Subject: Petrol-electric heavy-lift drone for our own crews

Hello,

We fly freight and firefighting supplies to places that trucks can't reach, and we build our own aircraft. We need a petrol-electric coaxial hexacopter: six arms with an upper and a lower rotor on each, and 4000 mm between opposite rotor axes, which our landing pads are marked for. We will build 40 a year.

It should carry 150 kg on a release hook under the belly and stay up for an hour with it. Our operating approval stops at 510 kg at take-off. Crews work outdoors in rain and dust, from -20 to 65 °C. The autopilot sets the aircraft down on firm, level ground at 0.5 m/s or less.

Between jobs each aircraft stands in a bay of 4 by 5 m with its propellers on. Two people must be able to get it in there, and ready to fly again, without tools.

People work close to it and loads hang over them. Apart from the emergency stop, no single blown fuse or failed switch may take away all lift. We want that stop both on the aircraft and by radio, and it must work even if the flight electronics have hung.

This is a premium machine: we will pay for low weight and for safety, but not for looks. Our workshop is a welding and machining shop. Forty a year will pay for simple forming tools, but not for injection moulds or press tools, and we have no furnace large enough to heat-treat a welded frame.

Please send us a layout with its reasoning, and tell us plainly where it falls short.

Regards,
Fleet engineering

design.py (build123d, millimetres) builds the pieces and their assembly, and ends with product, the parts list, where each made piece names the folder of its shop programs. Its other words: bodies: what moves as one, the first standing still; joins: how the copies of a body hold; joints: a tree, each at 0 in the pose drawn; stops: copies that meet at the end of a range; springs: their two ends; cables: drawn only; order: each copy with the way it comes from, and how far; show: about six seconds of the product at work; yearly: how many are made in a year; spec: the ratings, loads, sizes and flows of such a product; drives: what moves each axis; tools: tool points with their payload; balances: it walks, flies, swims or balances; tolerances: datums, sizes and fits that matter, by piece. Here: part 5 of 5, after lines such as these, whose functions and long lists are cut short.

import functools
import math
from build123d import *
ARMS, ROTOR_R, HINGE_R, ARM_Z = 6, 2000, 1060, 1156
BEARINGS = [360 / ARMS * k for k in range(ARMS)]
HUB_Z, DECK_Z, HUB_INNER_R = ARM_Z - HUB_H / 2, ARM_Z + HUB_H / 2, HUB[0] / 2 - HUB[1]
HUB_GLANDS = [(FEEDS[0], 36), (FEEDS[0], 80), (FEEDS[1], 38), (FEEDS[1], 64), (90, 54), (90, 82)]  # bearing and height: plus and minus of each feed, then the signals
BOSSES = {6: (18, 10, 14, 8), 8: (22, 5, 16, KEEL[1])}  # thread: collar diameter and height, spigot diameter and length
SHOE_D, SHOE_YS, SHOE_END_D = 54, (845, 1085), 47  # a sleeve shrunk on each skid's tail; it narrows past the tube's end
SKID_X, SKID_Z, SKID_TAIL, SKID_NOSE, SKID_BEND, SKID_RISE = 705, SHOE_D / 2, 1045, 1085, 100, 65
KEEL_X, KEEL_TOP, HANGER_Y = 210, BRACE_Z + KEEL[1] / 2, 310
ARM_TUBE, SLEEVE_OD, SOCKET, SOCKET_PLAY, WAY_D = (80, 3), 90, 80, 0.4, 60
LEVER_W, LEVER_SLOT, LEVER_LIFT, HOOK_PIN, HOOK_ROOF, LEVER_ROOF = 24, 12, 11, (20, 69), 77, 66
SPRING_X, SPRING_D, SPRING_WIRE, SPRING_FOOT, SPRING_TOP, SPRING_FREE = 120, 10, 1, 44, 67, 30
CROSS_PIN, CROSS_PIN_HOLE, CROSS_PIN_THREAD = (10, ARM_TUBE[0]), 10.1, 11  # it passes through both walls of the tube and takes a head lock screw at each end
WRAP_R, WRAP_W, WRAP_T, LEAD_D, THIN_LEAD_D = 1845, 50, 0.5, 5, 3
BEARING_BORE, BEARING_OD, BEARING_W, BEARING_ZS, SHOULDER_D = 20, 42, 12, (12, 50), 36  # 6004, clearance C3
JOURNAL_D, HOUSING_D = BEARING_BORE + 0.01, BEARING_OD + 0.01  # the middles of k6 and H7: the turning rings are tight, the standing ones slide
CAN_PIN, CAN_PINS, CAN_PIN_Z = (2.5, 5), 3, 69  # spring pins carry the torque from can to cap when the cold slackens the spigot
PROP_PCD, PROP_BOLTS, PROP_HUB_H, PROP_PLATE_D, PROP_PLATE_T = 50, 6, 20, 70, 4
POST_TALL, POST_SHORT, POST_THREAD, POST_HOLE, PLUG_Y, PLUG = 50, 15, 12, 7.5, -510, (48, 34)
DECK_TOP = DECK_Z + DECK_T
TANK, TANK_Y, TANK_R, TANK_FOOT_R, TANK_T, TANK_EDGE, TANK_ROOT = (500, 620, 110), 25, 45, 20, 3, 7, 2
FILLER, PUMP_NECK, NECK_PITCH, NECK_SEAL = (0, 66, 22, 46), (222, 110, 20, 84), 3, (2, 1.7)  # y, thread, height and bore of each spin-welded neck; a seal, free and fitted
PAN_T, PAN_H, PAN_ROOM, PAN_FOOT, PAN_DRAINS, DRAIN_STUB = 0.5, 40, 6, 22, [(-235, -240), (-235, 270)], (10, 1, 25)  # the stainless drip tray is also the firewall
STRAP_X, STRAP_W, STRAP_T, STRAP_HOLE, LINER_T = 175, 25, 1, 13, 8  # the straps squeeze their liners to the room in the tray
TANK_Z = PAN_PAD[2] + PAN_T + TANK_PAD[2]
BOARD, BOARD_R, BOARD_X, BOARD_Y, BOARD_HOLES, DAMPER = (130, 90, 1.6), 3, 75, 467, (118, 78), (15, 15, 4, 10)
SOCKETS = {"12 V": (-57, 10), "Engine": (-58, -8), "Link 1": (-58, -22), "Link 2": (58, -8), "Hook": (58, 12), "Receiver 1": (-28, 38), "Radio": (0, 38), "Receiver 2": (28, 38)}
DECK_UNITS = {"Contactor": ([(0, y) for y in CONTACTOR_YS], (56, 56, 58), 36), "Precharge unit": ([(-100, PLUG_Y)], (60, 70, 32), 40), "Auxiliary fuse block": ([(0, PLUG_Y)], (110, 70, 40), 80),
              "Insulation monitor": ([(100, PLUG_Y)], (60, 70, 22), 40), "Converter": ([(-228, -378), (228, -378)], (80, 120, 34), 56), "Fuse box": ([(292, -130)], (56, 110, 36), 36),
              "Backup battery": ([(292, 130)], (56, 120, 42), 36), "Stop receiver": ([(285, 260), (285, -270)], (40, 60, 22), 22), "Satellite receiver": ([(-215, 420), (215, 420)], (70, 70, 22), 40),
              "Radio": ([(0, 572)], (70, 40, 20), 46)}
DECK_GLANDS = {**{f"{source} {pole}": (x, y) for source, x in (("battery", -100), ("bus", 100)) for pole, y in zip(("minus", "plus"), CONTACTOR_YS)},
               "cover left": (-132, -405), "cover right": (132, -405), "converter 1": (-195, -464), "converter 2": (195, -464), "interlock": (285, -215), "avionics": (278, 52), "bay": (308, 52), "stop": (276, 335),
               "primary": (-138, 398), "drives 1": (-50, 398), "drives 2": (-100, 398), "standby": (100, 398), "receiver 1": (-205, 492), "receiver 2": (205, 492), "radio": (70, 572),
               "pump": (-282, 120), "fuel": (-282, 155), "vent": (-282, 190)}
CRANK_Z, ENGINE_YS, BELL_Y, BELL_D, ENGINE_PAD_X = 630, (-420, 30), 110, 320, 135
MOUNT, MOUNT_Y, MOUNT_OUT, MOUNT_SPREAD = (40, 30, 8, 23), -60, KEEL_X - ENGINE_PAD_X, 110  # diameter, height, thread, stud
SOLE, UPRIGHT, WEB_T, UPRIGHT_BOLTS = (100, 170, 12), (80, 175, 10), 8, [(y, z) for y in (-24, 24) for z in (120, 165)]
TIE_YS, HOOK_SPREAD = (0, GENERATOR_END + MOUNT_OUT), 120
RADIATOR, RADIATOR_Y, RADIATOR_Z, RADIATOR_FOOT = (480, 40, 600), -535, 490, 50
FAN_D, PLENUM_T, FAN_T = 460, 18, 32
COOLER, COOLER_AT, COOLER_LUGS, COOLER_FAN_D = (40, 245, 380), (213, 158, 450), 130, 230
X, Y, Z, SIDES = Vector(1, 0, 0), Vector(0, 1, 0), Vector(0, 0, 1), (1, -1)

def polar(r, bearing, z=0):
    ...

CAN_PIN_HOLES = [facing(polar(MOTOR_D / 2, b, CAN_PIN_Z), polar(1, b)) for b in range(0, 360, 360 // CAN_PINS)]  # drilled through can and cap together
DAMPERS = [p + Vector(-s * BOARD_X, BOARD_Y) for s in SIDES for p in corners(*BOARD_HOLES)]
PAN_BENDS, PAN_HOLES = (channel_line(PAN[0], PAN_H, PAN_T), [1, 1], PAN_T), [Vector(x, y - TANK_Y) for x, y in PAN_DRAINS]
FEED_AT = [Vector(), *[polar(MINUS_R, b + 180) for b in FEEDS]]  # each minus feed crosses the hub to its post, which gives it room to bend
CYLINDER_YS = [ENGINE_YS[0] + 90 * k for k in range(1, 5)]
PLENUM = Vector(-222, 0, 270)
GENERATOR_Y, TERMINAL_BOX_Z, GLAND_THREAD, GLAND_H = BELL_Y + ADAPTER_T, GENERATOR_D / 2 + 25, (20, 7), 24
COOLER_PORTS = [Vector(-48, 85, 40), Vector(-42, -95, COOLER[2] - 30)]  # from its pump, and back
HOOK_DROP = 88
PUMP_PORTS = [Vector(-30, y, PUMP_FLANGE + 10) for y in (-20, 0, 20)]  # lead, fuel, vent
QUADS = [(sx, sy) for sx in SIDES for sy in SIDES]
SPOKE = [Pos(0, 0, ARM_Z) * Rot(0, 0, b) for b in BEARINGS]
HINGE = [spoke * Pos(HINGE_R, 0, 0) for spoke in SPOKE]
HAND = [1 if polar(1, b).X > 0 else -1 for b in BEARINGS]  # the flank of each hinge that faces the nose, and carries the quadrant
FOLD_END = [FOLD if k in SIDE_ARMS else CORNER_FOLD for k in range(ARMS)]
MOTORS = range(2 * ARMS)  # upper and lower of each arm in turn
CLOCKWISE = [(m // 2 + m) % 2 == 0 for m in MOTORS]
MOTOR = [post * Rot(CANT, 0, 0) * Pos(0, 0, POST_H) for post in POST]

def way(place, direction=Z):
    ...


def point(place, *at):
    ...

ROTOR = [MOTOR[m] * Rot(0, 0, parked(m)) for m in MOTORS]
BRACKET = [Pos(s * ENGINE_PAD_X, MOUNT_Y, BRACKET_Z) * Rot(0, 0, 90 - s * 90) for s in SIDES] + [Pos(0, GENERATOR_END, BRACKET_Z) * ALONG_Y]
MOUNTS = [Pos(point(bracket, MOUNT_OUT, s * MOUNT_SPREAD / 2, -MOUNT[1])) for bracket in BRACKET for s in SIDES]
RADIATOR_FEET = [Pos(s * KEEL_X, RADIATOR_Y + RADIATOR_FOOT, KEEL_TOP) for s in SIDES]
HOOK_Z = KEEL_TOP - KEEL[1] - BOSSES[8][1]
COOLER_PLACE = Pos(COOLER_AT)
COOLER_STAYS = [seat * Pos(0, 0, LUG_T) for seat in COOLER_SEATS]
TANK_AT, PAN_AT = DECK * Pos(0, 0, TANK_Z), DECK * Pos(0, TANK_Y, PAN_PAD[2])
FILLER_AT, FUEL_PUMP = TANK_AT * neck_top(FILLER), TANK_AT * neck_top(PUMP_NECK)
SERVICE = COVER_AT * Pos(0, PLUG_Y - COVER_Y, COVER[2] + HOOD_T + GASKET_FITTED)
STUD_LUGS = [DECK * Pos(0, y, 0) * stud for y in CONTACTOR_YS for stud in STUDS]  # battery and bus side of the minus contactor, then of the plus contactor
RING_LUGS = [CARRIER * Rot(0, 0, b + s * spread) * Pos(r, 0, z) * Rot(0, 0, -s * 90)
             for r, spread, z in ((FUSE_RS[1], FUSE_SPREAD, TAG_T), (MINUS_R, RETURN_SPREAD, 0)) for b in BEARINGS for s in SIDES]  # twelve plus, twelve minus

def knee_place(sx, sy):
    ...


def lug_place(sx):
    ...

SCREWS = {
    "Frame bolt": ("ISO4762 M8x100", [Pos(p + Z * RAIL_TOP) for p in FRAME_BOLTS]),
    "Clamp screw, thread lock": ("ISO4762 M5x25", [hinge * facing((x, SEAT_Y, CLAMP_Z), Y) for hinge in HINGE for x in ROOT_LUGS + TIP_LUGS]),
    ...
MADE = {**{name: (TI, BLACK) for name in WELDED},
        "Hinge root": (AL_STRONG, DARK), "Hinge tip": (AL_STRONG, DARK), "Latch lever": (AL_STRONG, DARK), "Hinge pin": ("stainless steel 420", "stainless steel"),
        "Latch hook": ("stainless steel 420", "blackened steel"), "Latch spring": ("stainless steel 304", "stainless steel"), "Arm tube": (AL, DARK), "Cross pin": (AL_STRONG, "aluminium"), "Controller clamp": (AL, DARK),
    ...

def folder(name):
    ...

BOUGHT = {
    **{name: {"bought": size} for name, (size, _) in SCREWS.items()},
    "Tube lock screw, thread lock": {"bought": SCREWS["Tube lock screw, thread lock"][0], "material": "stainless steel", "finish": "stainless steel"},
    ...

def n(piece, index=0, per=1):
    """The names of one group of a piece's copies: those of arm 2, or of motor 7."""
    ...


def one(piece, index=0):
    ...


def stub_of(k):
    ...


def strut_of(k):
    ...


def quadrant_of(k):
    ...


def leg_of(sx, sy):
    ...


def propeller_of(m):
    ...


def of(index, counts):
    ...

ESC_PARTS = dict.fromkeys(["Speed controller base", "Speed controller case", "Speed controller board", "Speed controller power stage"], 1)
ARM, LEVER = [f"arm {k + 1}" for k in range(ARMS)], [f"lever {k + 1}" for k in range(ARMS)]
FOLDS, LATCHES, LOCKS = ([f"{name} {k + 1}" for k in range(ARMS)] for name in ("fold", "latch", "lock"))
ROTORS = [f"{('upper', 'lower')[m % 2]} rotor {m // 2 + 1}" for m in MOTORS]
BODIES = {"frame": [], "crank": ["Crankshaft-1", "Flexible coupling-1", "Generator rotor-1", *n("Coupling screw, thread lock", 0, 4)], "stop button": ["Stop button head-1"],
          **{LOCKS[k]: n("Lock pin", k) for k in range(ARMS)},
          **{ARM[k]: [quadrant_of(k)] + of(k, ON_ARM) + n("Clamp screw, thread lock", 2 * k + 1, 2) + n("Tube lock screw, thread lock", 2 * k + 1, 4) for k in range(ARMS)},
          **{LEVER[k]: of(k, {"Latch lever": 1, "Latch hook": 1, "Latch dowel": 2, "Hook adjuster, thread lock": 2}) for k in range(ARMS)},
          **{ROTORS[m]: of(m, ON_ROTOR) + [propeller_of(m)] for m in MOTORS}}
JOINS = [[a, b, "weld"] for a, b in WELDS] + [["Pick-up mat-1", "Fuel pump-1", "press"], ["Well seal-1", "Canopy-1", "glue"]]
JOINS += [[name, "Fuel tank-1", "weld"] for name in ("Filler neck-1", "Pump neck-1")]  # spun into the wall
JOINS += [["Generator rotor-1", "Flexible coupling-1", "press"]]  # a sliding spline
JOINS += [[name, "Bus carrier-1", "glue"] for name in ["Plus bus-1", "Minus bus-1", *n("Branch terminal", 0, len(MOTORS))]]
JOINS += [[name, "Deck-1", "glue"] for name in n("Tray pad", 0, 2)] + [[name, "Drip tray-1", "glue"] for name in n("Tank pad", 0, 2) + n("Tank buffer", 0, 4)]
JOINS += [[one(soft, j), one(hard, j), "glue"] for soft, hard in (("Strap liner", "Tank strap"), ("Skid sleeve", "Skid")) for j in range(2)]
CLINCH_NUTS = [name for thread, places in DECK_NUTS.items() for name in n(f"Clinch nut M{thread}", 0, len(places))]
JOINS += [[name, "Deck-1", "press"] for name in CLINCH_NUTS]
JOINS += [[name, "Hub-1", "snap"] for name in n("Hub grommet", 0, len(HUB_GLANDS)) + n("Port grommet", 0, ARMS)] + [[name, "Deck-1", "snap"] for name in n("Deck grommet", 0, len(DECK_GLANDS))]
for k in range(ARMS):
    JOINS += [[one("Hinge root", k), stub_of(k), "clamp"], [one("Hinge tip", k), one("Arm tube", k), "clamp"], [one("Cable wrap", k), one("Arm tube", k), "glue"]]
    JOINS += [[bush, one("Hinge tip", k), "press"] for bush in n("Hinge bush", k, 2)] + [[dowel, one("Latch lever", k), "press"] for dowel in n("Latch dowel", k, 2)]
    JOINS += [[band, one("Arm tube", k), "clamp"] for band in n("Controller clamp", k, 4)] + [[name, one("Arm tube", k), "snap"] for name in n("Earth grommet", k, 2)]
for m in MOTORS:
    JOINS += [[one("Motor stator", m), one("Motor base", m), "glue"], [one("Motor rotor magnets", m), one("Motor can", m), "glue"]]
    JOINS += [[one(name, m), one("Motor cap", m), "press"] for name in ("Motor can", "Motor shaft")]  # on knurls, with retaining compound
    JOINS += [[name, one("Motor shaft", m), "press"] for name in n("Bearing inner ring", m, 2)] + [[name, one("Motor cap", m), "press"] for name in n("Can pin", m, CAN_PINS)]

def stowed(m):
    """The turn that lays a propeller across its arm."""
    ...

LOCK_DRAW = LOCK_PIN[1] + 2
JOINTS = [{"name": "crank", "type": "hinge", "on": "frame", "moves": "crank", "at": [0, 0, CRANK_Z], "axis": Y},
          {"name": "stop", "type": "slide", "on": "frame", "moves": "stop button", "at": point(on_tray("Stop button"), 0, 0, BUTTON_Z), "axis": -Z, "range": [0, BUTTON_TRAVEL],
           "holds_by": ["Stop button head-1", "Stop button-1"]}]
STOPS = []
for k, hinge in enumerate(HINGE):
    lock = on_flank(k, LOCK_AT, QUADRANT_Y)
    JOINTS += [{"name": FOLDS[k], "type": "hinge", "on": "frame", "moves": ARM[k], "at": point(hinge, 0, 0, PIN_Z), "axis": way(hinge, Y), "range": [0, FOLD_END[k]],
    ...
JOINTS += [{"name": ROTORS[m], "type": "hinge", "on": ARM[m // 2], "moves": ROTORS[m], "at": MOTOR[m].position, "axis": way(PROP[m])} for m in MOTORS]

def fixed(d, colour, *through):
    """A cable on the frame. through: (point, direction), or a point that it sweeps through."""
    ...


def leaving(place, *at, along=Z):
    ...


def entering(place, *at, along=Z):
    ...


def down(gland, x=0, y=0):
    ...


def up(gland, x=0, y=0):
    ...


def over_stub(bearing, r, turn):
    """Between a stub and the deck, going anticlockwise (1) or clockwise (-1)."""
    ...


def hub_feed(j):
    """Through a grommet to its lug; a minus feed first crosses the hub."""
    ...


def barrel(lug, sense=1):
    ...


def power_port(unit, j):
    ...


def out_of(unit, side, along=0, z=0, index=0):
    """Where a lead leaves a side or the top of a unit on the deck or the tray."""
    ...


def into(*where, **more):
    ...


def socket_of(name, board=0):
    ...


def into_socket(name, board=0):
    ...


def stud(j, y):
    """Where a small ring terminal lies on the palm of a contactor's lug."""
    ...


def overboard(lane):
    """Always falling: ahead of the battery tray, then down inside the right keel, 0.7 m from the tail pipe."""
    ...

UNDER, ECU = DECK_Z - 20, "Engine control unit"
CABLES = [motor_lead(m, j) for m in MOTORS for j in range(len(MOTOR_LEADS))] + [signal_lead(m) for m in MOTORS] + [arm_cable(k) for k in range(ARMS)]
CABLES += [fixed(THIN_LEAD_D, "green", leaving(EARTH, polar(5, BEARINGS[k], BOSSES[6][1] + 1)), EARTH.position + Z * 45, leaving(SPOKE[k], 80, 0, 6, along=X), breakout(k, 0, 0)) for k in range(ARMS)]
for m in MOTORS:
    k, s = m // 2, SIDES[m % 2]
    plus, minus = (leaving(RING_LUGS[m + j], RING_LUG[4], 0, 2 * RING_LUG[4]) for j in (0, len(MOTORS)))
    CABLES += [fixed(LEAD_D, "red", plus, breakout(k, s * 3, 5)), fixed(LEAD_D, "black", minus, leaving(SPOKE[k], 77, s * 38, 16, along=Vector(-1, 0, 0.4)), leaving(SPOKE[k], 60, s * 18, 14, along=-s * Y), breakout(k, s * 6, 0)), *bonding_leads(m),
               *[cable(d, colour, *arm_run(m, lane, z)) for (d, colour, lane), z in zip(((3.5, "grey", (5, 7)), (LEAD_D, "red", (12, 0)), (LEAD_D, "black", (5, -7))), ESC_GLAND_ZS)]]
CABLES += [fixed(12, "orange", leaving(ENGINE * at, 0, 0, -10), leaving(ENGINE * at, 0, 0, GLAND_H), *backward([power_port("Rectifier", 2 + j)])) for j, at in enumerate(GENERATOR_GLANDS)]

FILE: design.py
CABLES += [  # 400 V, on the left, away from the exhaust
    fixed(12, "orange", power_port("Rectifier", 0), ((-175, 42, 915), Z), ((-190, 60, 1060), (-0.2, 0.4, 1)), ((-178, 103, 1128), (0.6, 0.1, 0.8)), *hub_feed(2)),
    fixed(12, "orange", power_port("Rectifier", 1), ((-210, 42, 915), Z), ((-220, 68, 1075), (-0.1, 0.5, 1)), ((-195, 113, 1154), (0.7, 0, 0.7)), *hub_feed(3)),
    fixed(12, "orange", power_port("Battery", 0), ((-145, 140, 1030), (0, -0.6, 1)), (-145, 20, 1100), (-128, -120, 1104), (-92, -270, 1104), ((-98, -362, 1160), (0, -0.3, 1)), *up("battery minus"), barrel(STUD_LUGS[0], -1)),
    fixed(12, "orange", power_port("Battery", 1), ((-160, 100, 1030), (0, -0.6, 1)), (-160, 15, 1100), (-143, -122, 1104), (-108, -272, 1104), (-120, -380, 1130), *up("battery plus"), barrel(STUD_LUGS[2], -1)),
    fixed(12, "orange", barrel(STUD_LUGS[3]), *down("bus plus"), ((85, -395, 1150), (-0.3, 1, -0.15)), (20, -230, 1142), *hub_feed(0)),
    fixed(12, "orange", barrel(STUD_LUGS[1]), *down("bus minus"), ((75, -325, 1165), (-0.5, 1, 0)), (10, -200, 1182), *hub_feed(1)),
    fixed(LEAD_D, "red", (stud(3, -7), -Y), into("Auxiliary fuse block", Z, 25, 10)),
    fixed(LEAD_D, "black", (stud(1, -7), -Y), (36, -410, DECK_TOP + 52), (42, -470, DECK_TOP + 66), into("Auxiliary fuse block", Z, 42, 10)),
    fixed(LEAD_D, "red", (stud(2, -7), -Y), into("Auxiliary fuse block", Z, -25, 10)),
    *[fixed(4, colour, out_of("Auxiliary fuse block", Z, -42, y), (-70, PLUG_Y + y, DECK_TOP + 62), into("Precharge unit", Z, 5, y)) for y, colour in ((-12, "red"), (0, "black"), (12, "red"))],
    fixed(LEAD_D, "orange", out_of("Auxiliary fuse block", Z, 42, -12), (68, PLUG_Y - 12, DECK_TOP + 62), into("Insulation monitor", Z, -5, -12)),
    *[fixed(LEAD_D, "orange", out_of("Auxiliary fuse block", Y, s * 46, 0), (s * 72, -445, DECK_TOP + 24), (s * 112, -424, DECK_TOP + 30), *down(cover, 0, -4), (s * 160, -432, UNDER - 8), *up(f"converter {j + 1}"),
            into("Converter", -Y, -s * 10, 8, index=j)) for j, (s, cover) in enumerate(((-1, "cover left"), (1, "cover right")))],
    fixed(6, "orange", out_of("Auxiliary fuse block", Y, -38, 10), (-60, -405, DECK_TOP + 32), (-112, -403, DECK_TOP + 30), *down("cover left", 3, 2), (-100, -470, 1130), ((-60, RADIATOR_Y + (RADIATOR[1] + PLENUM_T) / 2, RADIATOR_Z + (RADIATOR[2] + RADIATOR[0]) / 2), -Z)),
    fixed(THIN_LEAD_D, "green", out_of("Insulation monitor", X, 20), (140, -470, DECK_TOP + 14), (138, -430, DECK_TOP + 20), *down("cover right", 4, 2), (128, -440, UNDER), ((120, PLUG_Y + 3, DECK_Z - 3), -Y))]
CABLES += [  # 12 V and the stop loops
    fixed(8, "black", out_of("Converter", Z, 15, 20, index=1), (266, -322, DECK_TOP + 68), into("Fuse box", -Y, 14, 4)),
    fixed(8, "black", out_of("Converter", Z, 0, 25), (-185, -320, DECK_TOP + 70), (0, -308, DECK_TOP + 40), (225, -312, DECK_TOP + 54), (274, -275, DECK_TOP + 48), into("Fuse box", -Y, -20, 8)),
    fixed(8, "black", out_of("Backup battery", -Y, 0, 10), into("Fuse box", Y, 0, 8)),
    fixed(4, "black", out_of("Fuse box", Z, -14, 40), (278, 0, DECK_TOP + 58), into("Backup battery", Z, -14, -40)),  # to its charger
    fixed(7, "grey", out_of("Fuse box", -Y, -5, 6), *down("interlock"), (240, -290, UNDER), *[(at - Z * 0.5, to) for at, to in over_stub(300, 385, -1)], (135, -375, UNDER - 4), *up("cover right", -2, 3),
          (120, -440, DECK_TOP + 55), (45, -495, DECK_TOP + 54), leaving(SERVICE, 0, 0, 0)),
    fixed(6, "grey", out_of("Fuse box", Z, 0, 40), (290, 60, DECK_TOP + 54), (288, 190, DECK_TOP + 52), into("Stop receiver", Z, 0, -10)),
    fixed(5, "grey", out_of("Fuse box", -Y, 6, -6), into("Stop receiver", Y, 13, 1, index=1)),
    fixed(6, "grey", out_of("Stop receiver", Y, 0, 6), (279, 318, DECK_TOP + 24), *down("stop"), (296, 325, 1080), (312, 305, 965), into("Stop button", Y, 0, -8)),
    fixed(5, "grey", out_of("Stop button", -Y, -10, 0), (290, 135, 936), into("Battery", X, -70, -28)),
    fixed(5, "grey", out_of("Stop button", -Y, 10, 0), (300, 85, 940), (230, 50, 945), (-120, 52, 945), (-220, 75, 945), into(ECU, X, -60, 6)),
    fixed(6, "black", out_of("Fuse box", Y, 8, 6), (302, 20, DECK_TOP + 32), *down("bay", 0, 3), (270, 100, 1070), (-60, 100, 1045), (-180, 190, 1020), into(ECU, Z, 0, 30)),
    fixed(6, "black", out_of("Fuse box", Y, 15, 12), (307, 14, DECK_TOP + 36), *down("bay", 3, -3), (290, 48, 1000), (280, 48, 860), (COOLER_PLACE.position + Vector(45, -60, COOLER[2] - 77), -Z)),
    fixed(5, "black", out_of("Fuse box", Y, 1, 6), (296, 18, DECK_TOP + 28), *down("bay", -3, -3), (280, 30, 1000), (270, 22, 800), (255, 20, 440), (230, 20, 350), ((43, 0, HOOK_Z - 30), -X)),
    fixed(6, "grey", out_of("Battery", -X, 20, 20), (-170, 170, 1040), (-175, 10, 1102), (-158, -125, 1104), (-124, -275, 1104), (-134, -380, 1140), *up("cover left", -3, 2), (-105, -415, DECK_TOP + 32),
          into("Contactor", -X, index=1)),
    fixed(4, "grey", out_of("Contactor", -Y, 0, -4), into("Contactor", Y, 0, -4, index=1)),
    fixed(4, "grey", out_of("Contactor", -X, 0, -12, index=1), into("Precharge unit", Y, 20, -6)),
    fixed(4, "grey", out_of("Contactor", X, 0, -12, index=1), into("Insulation monitor", Y, -20, -2))]
CABLES += [  # Flight controllers
    fixed(4, "black", out_of("Fuse box", Y, -18, 0), (274, 20, DECK_TOP + 22), *down("avionics", -3), (240, 150, UNDER), *over_stub(60, 290, 1), (0, 335, UNDER), (-115, 375, UNDER - 4), *up("primary", -3, 2),
          (-138, 440, DECK_TOP + 38), into_socket("12 V")),
    fixed(4, "black", out_of("Fuse box", Y, -10, 0), (282, 20, DECK_TOP + 22), *down("avionics", 3), (260, 200, UNDER), *over_stub(60, 385, 1), (120, 380, UNDER), *up("standby", -3),
          (60, 430, DECK_TOP + 38), into_socket("12 V", 1)),
    *[fixed(THIN_LEAD_D, "grey", socket_of(name), (SOCKETS[name][0], BOARD_Y + SOCKETS[name][1] + 8, DECK_TOP + 42), into_socket(name, 1)) for name in ("Link 1", "Link 2")],
    fixed(4, "grey", socket_of("Engine"), (-136, 425, DECK_TOP + 38), *down("primary", 2, 3), (-170, 345, 1090), (-240, 250, 1010), into(ECU, Z, 0, 60)),
    fixed(THIN_LEAD_D, "red", socket_of("Hook"), (-70, 450, DECK_TOP + 43), (-120, 410, DECK_TOP + 34), *down("primary", 4, -2), (-90, 395, 1090), (60, 400, 900), ((125, 395, 560), -Z), (105, 320, 385),
          ((20, 20, HOOK_Z - 30), -Y)),
    *[fixed(THIN_LEAD_D, "grey", socket_of(f"Receiver {j + 1}", j), (s * 112, 450, DECK_TOP + 41), *down(gland, *lane), (s * 170, 445, UNDER), *up(f"receiver {j + 1}"), into("Satellite receiver", Y, index=j))
      for j, (s, gland, lane) in enumerate(((-1, "primary", (-4, -2)), (1, "standby", (4, -2))))],
    *[fixed(THIN_LEAD_D, "grey", socket_of("Radio", j), (s * 85, 450, DECK_TOP + 41), *down(gland, 0, -4.5), (s * 60 + 30, 470, UNDER), *up("radio", 0, 3 * s), into("Radio", X, 3 * s, 4))
      for j, (s, gland) in enumerate(((-1, "primary"), (1, "standby")))]]
CABLES += [  # Engine
    fixed(5, "grey", out_of(ECU, X, 70), into("Battery", -X, 35, -26)),
    fixed(5, "grey", out_of(ECU, -Y, 12, 8), ((-250, 40, 905), -Z), into("Rectifier", Y, -85, -5)),
    fixed(4, "grey", ((-25, 280, CRANK_Z + TERMINAL_BOX_Z), Z), into("Rectifier", X, -85, 10)),
    fixed(8, "black", (point(MOUNTS[2], 0, -6, MOUNT[1] + SOLE[2] + 6), -Y), ((-168, -HANGER_Y, 440), -Y), (point(RADIATOR_FEET[1], 0, 6, BOSSES[8][1] + 11), -Y)),  # earth strap across a rubber mount
    fixed(14, "black", out_of(ECU, -Y), ((-255, -20, 1010), (0.2, -0.4, 1)), ((-185, -120, 1072), -Y), ((-150, -320, 1095), (0.6, -1, 0.3)), ((-60, -380, CRANK_Z + 430), (0.5, -0.2, -1))),
    *[fixed(5, "grey", ((-178, y - 30, 1078), (1, 0.3, 0.3)), ((-20, y, CRANK_Z + 441), X)) for y in CYLINDER_YS],
    fixed(42, "black", ((235, -268, 890), (0.3, 0, 1)), (235, -350, 1030), (150, -440, 1090), ((0, -446, 1090), -X), (-170, -455, 1045), (-225, -468, 950), ((-222, -430, 900), (0, 1, -0.3))),  # charge pipe
    # The engine's jacket has the large radiator to itself
    fixed(30, "black", ((190, RADIATOR_Y + 42, 1060), Y), (165, -440, 1020), ((112, -395, 985), -X)),
    fixed(30, "black", ((-190, RADIATOR_Y + 42, 520), Y), ((-122, -400, 590), X)),
    # The cooler's own loop: pump, rectifier, generator, charge cooler, and back; 10 kW, 65 C at the rectifier
    fixed(18, "black", leaving(COOLER_PLACE, COOLER_PORTS[0], along=-X), (0, 243, 470), (-165, 235, 560), into("Rectifier", Z, -40, 0)),
    fixed(18, "black", out_of("Rectifier", Z, -20, -60), (-175, 285, 700), ((-118, 300, 630), X)),
    fixed(18, "black", ((-118, 180, 630), -X), (-200, 120, 700), (-235, 40, 840), (PLENUM + Vector(-15, ENGINE_YS[1] - 40, CRANK_Z - 15), -Y)),
    fixed(18, "black", (PLENUM + Vector(25, ENGINE_YS[1] - 40, CRANK_Z - 20), Y), (-140, 50, 835), (0, 58, 820), entering(COOLER_PLACE, COOLER_PORTS[1], along=-X))]
# The pump's lead, the fuel line and the tank's vent leave on the left; vent and drains end under the keel
for (d, gland, ending), port in zip(((4, "pump", [into(ECU, Z, 0, -40)]), (10, "fuel", [(-240, 100, 1080), ((-150, ENGINE_YS[1] - 50, CRANK_Z + 418), -Y)]), (8, "vent", [(-282, 300, 1100), *overboard(28)])), PUMP_PORTS):
    y, top = DECK_GLANDS[gland][1], DECK_TOP + TANK_Z + TANK[2]
    CABLES += [fixed(d, "black", leaving(FUEL_PUMP, port, along=-X), (-75, PUMP_NECK[0] + port.Y - 4, top + 33), (-STRAP_X, y + 6, top + 15), (-243, y, top - 3), (-276, y, top - 50), *down(gland), *ending)]
CABLES += [fixed(14, "black", (PAN_AT.position + at + Z * (10 - DRAIN_STUB[2]), -Z), *between, *overboard(14 * j))
           for j, (at, between) in enumerate(zip(PAN_HOLES, ([((-262, -150, 1110), (0, 1, -0.08)), (-262, 60, 1096), (-258, 280, 1075)], [(-240, 320, 1095)])))]


# ---- Order of assembly
def put(names, towards, travel, **more):
    return {"put": [names] if isinstance(names, str) else list(names), "from": Vector(towards).normalized(), "travel": travel, **more}


def drive(name, first=0, count=None):
    """Steps for some of a kind of screw: those that go in the same way share one."""
    size, places = SCREWS[name]
    ways = {}
    for k in range(first, first + count if count else len(places)):
        ways.setdefault(tuple(round(v, 6) for v in way(places[k])), []).append(one(name, k))
    return [put(names, towards, int(size.split("x")[1]) + 2) for towards, names in ways.items()]


def group(name, *steps):
    return {"group": name, "steps": list(steps)}


def motor_steps(m):
    up, lower, upper = way(MOTOR[m]), *[[one("Bearing outer ring", 2 * m + j), one("Bearing inner ring", 2 * m + j)] for j in range(2)]
    return [group(f"bell {m + 1}", {"put": n("Motor can", m)}, put(n("Motor rotor magnets", m), -up, 50), put(n("Motor cap", m), up, 15), put(n("Motor shaft", m), up, 85),
                  *[put(name, way(ROTOR[m] * at), 8) for name, at in zip(n("Can pin", m, CAN_PINS), CAN_PIN_HOLES)]),
            group(f"motor {m + 1}", {"put": n("Motor base", m)}, put(n("Motor stator", m) + n("Motor winding", m), up, 50), put(lower, up, 60), put(n("Bearing spacer", m) + n("Shaft sleeve", m), up, 50),
                  put(upper, up, 20), put(n("Bore circlip", m), up, 10), put(f"@bell {m + 1}", up, 62), put(n("Shaft washer", m), -up, 20), *drive("Shaft screw, thread lock", m, 1),
                  put(n("Motor post", m), -up, 10), *drive("Motor screw, thread lock", 4 * m, 4))]


def arm_steps(k):
    out, left, nose = way(HINGE[k], X), way(HINGE[k], Y), way(HINGE[k], Y) * HAND[k]
    steps = [{"put": n("Hinge tip", k)}, *[put(one("Hinge bush", 2 * k + j), left * s, 20) for j, s in enumerate(SIDES)], put(n("Arm socket", k) + n("Arm plug", k), -out, 80),
             put(n("Hinge root", k), -out, 60), put(n("Hinge pin", k), -nose, 105), put(quadrant_of(k), nose, 12), *drive("Quadrant screw, thread lock", 2 * k, 2), put(n("Pin clip", k), -Z, 20),
             put(n("Stop screw, thread lock", k), nose, 22), put(n("Lock pin", k), nose, LOCK_DRAW),
             put(n("Latch spring", k), Z, 10), put(f"@lever {k + 1}", Z, 30), put(one("Latch dowel", 2 * k), left, 26), *drive("Hook adjuster, thread lock", 2 * k, 2),
             put(n("Arm tube", k), out, SOCKET + 5), *drive("Tube lock screw, thread lock", 8 * k + 4, 4), *drive("Clamp screw, thread lock", 4 * k + 2, 2), put(n("Cross pin", k, 2), left, CROSS_PIN[1] + 2)]
    for m, s in zip((2 * k, 2 * k + 1), SIDES):
        steps += [put(n("Arm grommet", m), left * s, 12), put(n("Earth grommet", m), Z * s, 10), put(n("Controller clamp", m, 2), left * s, 45), put(f"@motor {m + 1}", Z * s, 35)]
    steps += drive("Band screw, thread lock", 4 * k, 4)
    for m, s in zip((2 * k, 2 * k + 1), SIDES):
        steps += [put(of(m, ESC_PARTS), left * s, 10), put(n("Side plate", m), left * s, 10)]
    steps += [*drive("Controller screw, thread lock", 8 * k, 8), *drive("Post screw, thread lock", 12 * k, 12), *drive("Head lock screw, thread lock", 4 * k, 4),
              put(n("Face plate", k), out, 10), *drive("Face screw, thread lock", 4 * k, 4), {"put": n("Cable wrap", k), "in_place": "wound"}]
    return [*motor_steps(2 * k), *motor_steps(2 * k + 1), group(f"lever {k + 1}", {"put": n("Latch lever", k)}, put(n("Latch hook", k), -Z, 35), put(one("Latch dowel", 2 * k + 1), left, 26)),
            group(f"hinged arm {k + 1}", *steps), put(f"@hinged arm {k + 1}", out, SOCKET + 5), *drive("Tube lock screw, thread lock", 8 * k, 4), *drive("Clamp screw, thread lock", 4 * k, 2)]


def rail_steps(rail, level):
    """Two rails on their cross members, with sleeves and caps."""
    return [{"put": n("Cross member", level, 2)}, *[put(one(rail, j), X * s, 20) for j, s in enumerate(SIDES)], put(n("Crush sleeve", level, 8), Z, 45),
            *[put([one("Rail cap", 4 * level + j), one("Rail cap", 4 * level + j + 2)], Y * s, 10) for j, s in enumerate(SIDES)]]


def trestle(end, sy):
    """A brace with its two legs and knees."""
    steps = [{"put": n("Brace", end)}, *[put(leg_of(sx, sy), X * sx, 40) for sx in SIDES]]
    steps += [put(one("Knee", QUADS.index((sx, sy))), -way(knee_place(sx, sy), Y), 40) for sx in SIDES]
    return group(f"trestle {end + 1}", *steps, *[put(one("Lashing lug", j), way(lug_place(sx), Y), 10) for j, sx in enumerate(SIDES) if sy > 0])


ORDER = [
    {"put": ["Hook tie-1", "Mount tie-1"]}, *[put(one("Keel", j), X * s, 20) for j, s in enumerate(SIDES)], put(n("Large boss", 0, 8), Z, 35), put(n("Large boss", 4, 2), -Z, 35),
    *[step for end, sy in enumerate(SIDES) for step in (trestle(end, sy), put(f"@trestle {end + 1}", Y * sy, 30))], put(n("Skid", 0, 2), -Z, 30), put(n("Hanger", 0, 4), Z, 20),
    put(["Radiator lug-3", "Radiator lug-5"], Z, 10), group("lower rails", *rail_steps("Lower rail", 0), put(["Radiator lug-4", "Radiator lug-6"], -X, 10)),
    put("@lower rails", Z, 20), put(n("Skid sleeve", 0, 2), -Y, SKID_TAIL - SHOE_YS[0] + 5),
    {"put": ["Cooler-1", "Cooler fan-1"], "path": [-X * 170, Z * 460]}, *[put(one("Radiator washer", 2 + j), way(stay), 10) for j, stay in enumerate(COOLER_STAYS)], *drive("Stay screw, thread lock", 2, 4),
    *[put(of(k, dict.fromkeys(["Engine mount stud", "Engine mount rubber", "Engine mount nut"], 1)), Z, 30) for k in range(6)], put("Cargo hook-1", -Z, 20),
    put(n("Hook washer", 0, 2), -Z, 10), *drive("Hook screw, thread lock"), put(["Radiator-1", "Radiator fan-1"], Z, 500), put(n("Foot washer", 0, 2), Z, 10), *drive("Radiator screw, thread lock"),
    *[group(f"bracket {k + 1}", {"put": n("Bracket sole", k)}, put(n("Bracket upright", k), Z, 10), put(n("Bracket web", k), Z, 10)) for k in range(3)],
    group("generator", {"put": ["Generator housing-1", "Generator rotor-1"]}, put(n("Cable gland", 0, 3), Z, 10), put("Generator adapter-1", -Y, 60), *drive("Generator screw, thread lock")),
    group("generating set", {"put": ["Engine block-1", "Engine intake-1", "Turbocharger-1", "Crankshaft-1"]}, put("Flexible coupling-1", Y, 60), *drive("Coupling screw, thread lock"), put("@generator", Y, 60),
          *drive("Bell screw, thread lock"), *[put(f"@bracket {k + 1}", way(BRACKET[k], X), 10) for k in range(3)], *drive("Bracket screw, thread lock")),
    put("@generating set", Z, 660),
    *[{"put": n(name, k, 2), "path": [Z * 22, way(BRACKET[k], X) * 600]} for k in range(3) for name in ("Mount washer", "Mount screw, thread lock")],
    group("upper rails", *rail_steps("Upper rail", 1), put(n("Small boss", 0, 10)[ARMS:], Z, 15), put(n("Radiator lug", 0, 2), Y, 10)),
    group("tray", {"put": ["Battery tray-1"]}, put("Engine control unit-1", Z, 30), *drive("Tray unit screw, thread lock", 8, 4), put(["Stop button-1", "Stop button head-1"], Z, 30),
          *drive("Tray unit screw, thread lock", 12, 4), put("Rectifier-1", -Z, 10), *drive("Tray unit screw, thread lock", 4, 4), put("Battery-1", Z, 30), put(n("Tray unit screw, thread lock", 0, 4), -Z, 85)),
    group("bus", {"put": ["Bus carrier-1"]}, put(["Plus bus-1", "Minus bus-1", *n("Branch terminal", 0, len(MOTORS))], Z, 10), put(n("Branch fuse", 0, len(MOTORS)), Z, 10), *drive("Fuse screw, thread lock")),
    group("truss", {"put": ["Hub-1"]}, put("Hub floor-1", -Z, 10), put(one("Small boss", 10), Z, 105), *[put(stub_of(k), way(SPOKE[k], X), 20) for k in range(ARMS)], put(n("Small boss", 0, ARMS), Z, 15),
          *[put(one("Ring tube", k), polar(1, BEARINGS[k] + 30), 260) for k in range(ARMS)], *[put(strut_of(k), -Z, 40) for k in range(ARMS)], put("@upper rails", -Z, 60)),
    put("@truss", Z, 260), *[{"put": n("Frame bolt", j, 4), "path": [Z * 102, X * s * 700]} for j, s in enumerate(SIDES)], put(n("Frame nut", 0, 8), -Z, 25),
    put(n("Radiator washer", 0, 2), -Y, 10), *drive("Stay screw, thread lock", 0, 2),
    {"put": ["@tray"], "path": [Z * 73, -X * 760]}, *drive("Tray screw, thread lock"), put("@bus", Z, 105), *drive("Carrier screw, thread lock"), *drive("Earth screw, thread lock"),
    *[put(one("Hub grommet", j), polar(1, b), 16) for j, (b, _) in enumerate(HUB_GLANDS)], *[put(one("Port grommet", k), -polar(1, b), 16) for k, b in enumerate(BEARINGS)],
    *[step for k in range(ARMS) for step in arm_steps(k)],
    group("cover", {"put": ["Contactor cover-1"]}, put(["Service seal-1", "Service socket-1", "Service plug-1"], Z, 10), *drive("Socket screw, thread lock")),
    group("deck", {"put": ["Deck-1"]}, put(CLINCH_NUTS, -Z, 10), put(n("Tray pad", 0, 2), Z, 10), put(n("Deck grommet", 0, len(DECK_GLANDS)), Z, 12),
          put([name for unit, (places, *_) in DECK_UNITS.items() for name in n(unit, 0, len(places))], Z, 10), *drive("Deck unit screw, thread lock"),
          *[put(of(k, dict.fromkeys(["Damper stud", "Damper rubber", "Damper nut"], 1)), Z, 15) for k in range(len(DAMPERS))], put(n("Flight controller", 0, 2), Z, 10), *drive("Board screw, thread lock")),
    put("@deck", Z, 70), put(n("Tall canopy post", 0, 4) + n("Short canopy post", 0, 2), Z, 15),
    # With arms and deck on, the hub is wired through its hatch, and the contactors from above
    put(n("Ring lug", 0, len(RING_LUGS)), Z, 105), *drive("Branch screw, thread lock"), *drive("Return screw, thread lock"), put(n("Feed post", 0, len(FEED_AT)), Z, 105),
    put(n("Power lug", 0, 2), Z, 105), put(n("Power lug", 1, 2), Z, 105), *drive("Feed screw, thread lock"), put(n("Power lug", 1, 4), Z, 20), *drive("Terminal screw, thread lock"),
    put(["Lid gasket-1", "Cover gasket-1", "Hood gasket-1"], Z, 90), put("Hub lid-1", Z, 10), *drive("Lid screw, thread lock"), put("@cover", Z, 90), put("Avionics hood-1", Z, 50), *drive("Cover screw, thread lock"),
    group("drip tray", {"put": ["Drip tray-1"]}, *[put(one("Drip tray end", j), Y * s, 10) for j, s in enumerate(SIDES)], put(n("Drain stub", 0, 2), -Z, 10),
          put(n("Tank pad", 0, 2) + n("Tank buffer", 0, 4), Z, 45)),
    group("tank", {"put": ["Fuel tank-1"]}, put(["Filler neck-1", "Pump neck-1"], Z, 40), {"put": ["Pick-up mat-1"], "in_place": "opened"}, put(["Pump seal-1", "Filler seal-1"], Z, 10), put("Fuel pump-1", Z, 135), put(["Pump lock ring-1", "Filler cap-1"], Z, 35)),
    *[group(f"strap {j + 1}", {"put": n("Tank strap", j)}, put(n("Strap liner", j), -Z, 130)) for j in range(2)], group("canopy", {"put": ["Canopy-1"]}, put("Well seal-1", -Z, 165)),
    put("@drip tray", Z, 40), put("@tank", Z, 50), put("@strap 1", Z, 130), put("@strap 2", Z, 130), *drive("Strap screw, thread lock"),
    put("@canopy", Z, 220), put(n("Canopy washer", 0, ARMS), Z, 80), *drive("Canopy screw, nylon patch"),
    *[step for m in MOTORS for step in (put(propeller_of(m), way(MOTOR[m]), 15), put(n("Pressure plate", m), way(MOTOR[m]), 10), *drive("Propeller screw, thread lock", PROP_BOLTS * m, PROP_BOLTS))],
]

STOW, DRAWN, LOCKED = {ROTORS[m]: stowed(m) for m in MOTORS}, dict.fromkeys(LOCKS, LOCK_DRAW), dict.fromkeys(LOCKS, 0)
PIECES = {**{name: {"folder": folder(name), "material": material, "finish": finish} for name, (material, finish) in MADE.items()}, **BOUGHT}

product = {
    "name": "Hybrid heavy-lift coaxial hexacopter drone, 4000 mm",
    "yearly": 40,
    "pieces": PIECES,
    "bodies": BODIES,
    "joins": JOINS,
    "joints": JOINTS,
    "stops": STOPS,
    "springs": [{"copy": one("Latch spring", k), "from": [ARM[k], point(hinge, SPRING_X, 0, SPRING_FOOT)], "to": [LEVER[k], point(hinge, SPRING_X, 0, SPRING_TOP)]} for k, hinge in enumerate(HINGE)],
    "drives": [{"joint": ROTORS[m], "by": [one("Motor stator", m), one("Motor rotor magnets", m)], "rated": 40, "peak": 80, "speed": 2520 * 6} for m in MOTORS]
    + [{"joint": "crank", "by": ["Engine block-1", "Crankshaft-1"], "rated": 210, "peak": 230, "speed": 5000 * 6}],
    "tools": [{"on": "Cargo hook-1", "at": [0, TIE_YS[0], HOOK_Z - HOOK_DROP], "payload_kg": 150}],
    "balances": True,
    "tolerances": {"Motor shaft": {"features": [{"at": [JOURNAL_D / 2, 0, sum(BEARING_ZS) / 2], "size": "js5", "ra": 0.8}]},
                   "Motor base": {"features": [{"at": [HOUSING_D / 2, 0, sum(BEARING_ZS) / 2], "size": "JS7", "ra": 1.6}]}},
    "cables": CABLES,
    "order": ORDER,
    "show": [{"move": {**STOW, **DRAWN, **dict.fromkeys(LATCHES, LEVER_LIFT)}, "seconds": 0.5}, {"move": dict(zip(FOLDS, FOLD_END)), "seconds": 1.1}, {"move": LOCKED, "seconds": 0.2},
             {"move": DRAWN, "seconds": 0.2}, {"move": dict.fromkeys(FOLDS, 0), "seconds": 1.1}, {"move": {**LOCKED, **dict.fromkeys(LATCHES, 0)}, "seconds": 0.3},
             {"move": {"crank": 3600, **{ROTORS[m]: -1440 if CLOCKWISE[m] else 1440 for m in MOTORS}}, "seconds": 3, "steady": True}],
    # 510 kg at take-off less 150 kg of payload and an estimated 30 kg of fuel; the tank drawn holds 23 kg. Watts and rpm are those of a hover at 510 kg
    "spec": {"grams": 330000, "volts": 400, "watts": 86000, "celsius": [-20, 65], "use": "aircraft, outdoor", "rpm": 1900},
}
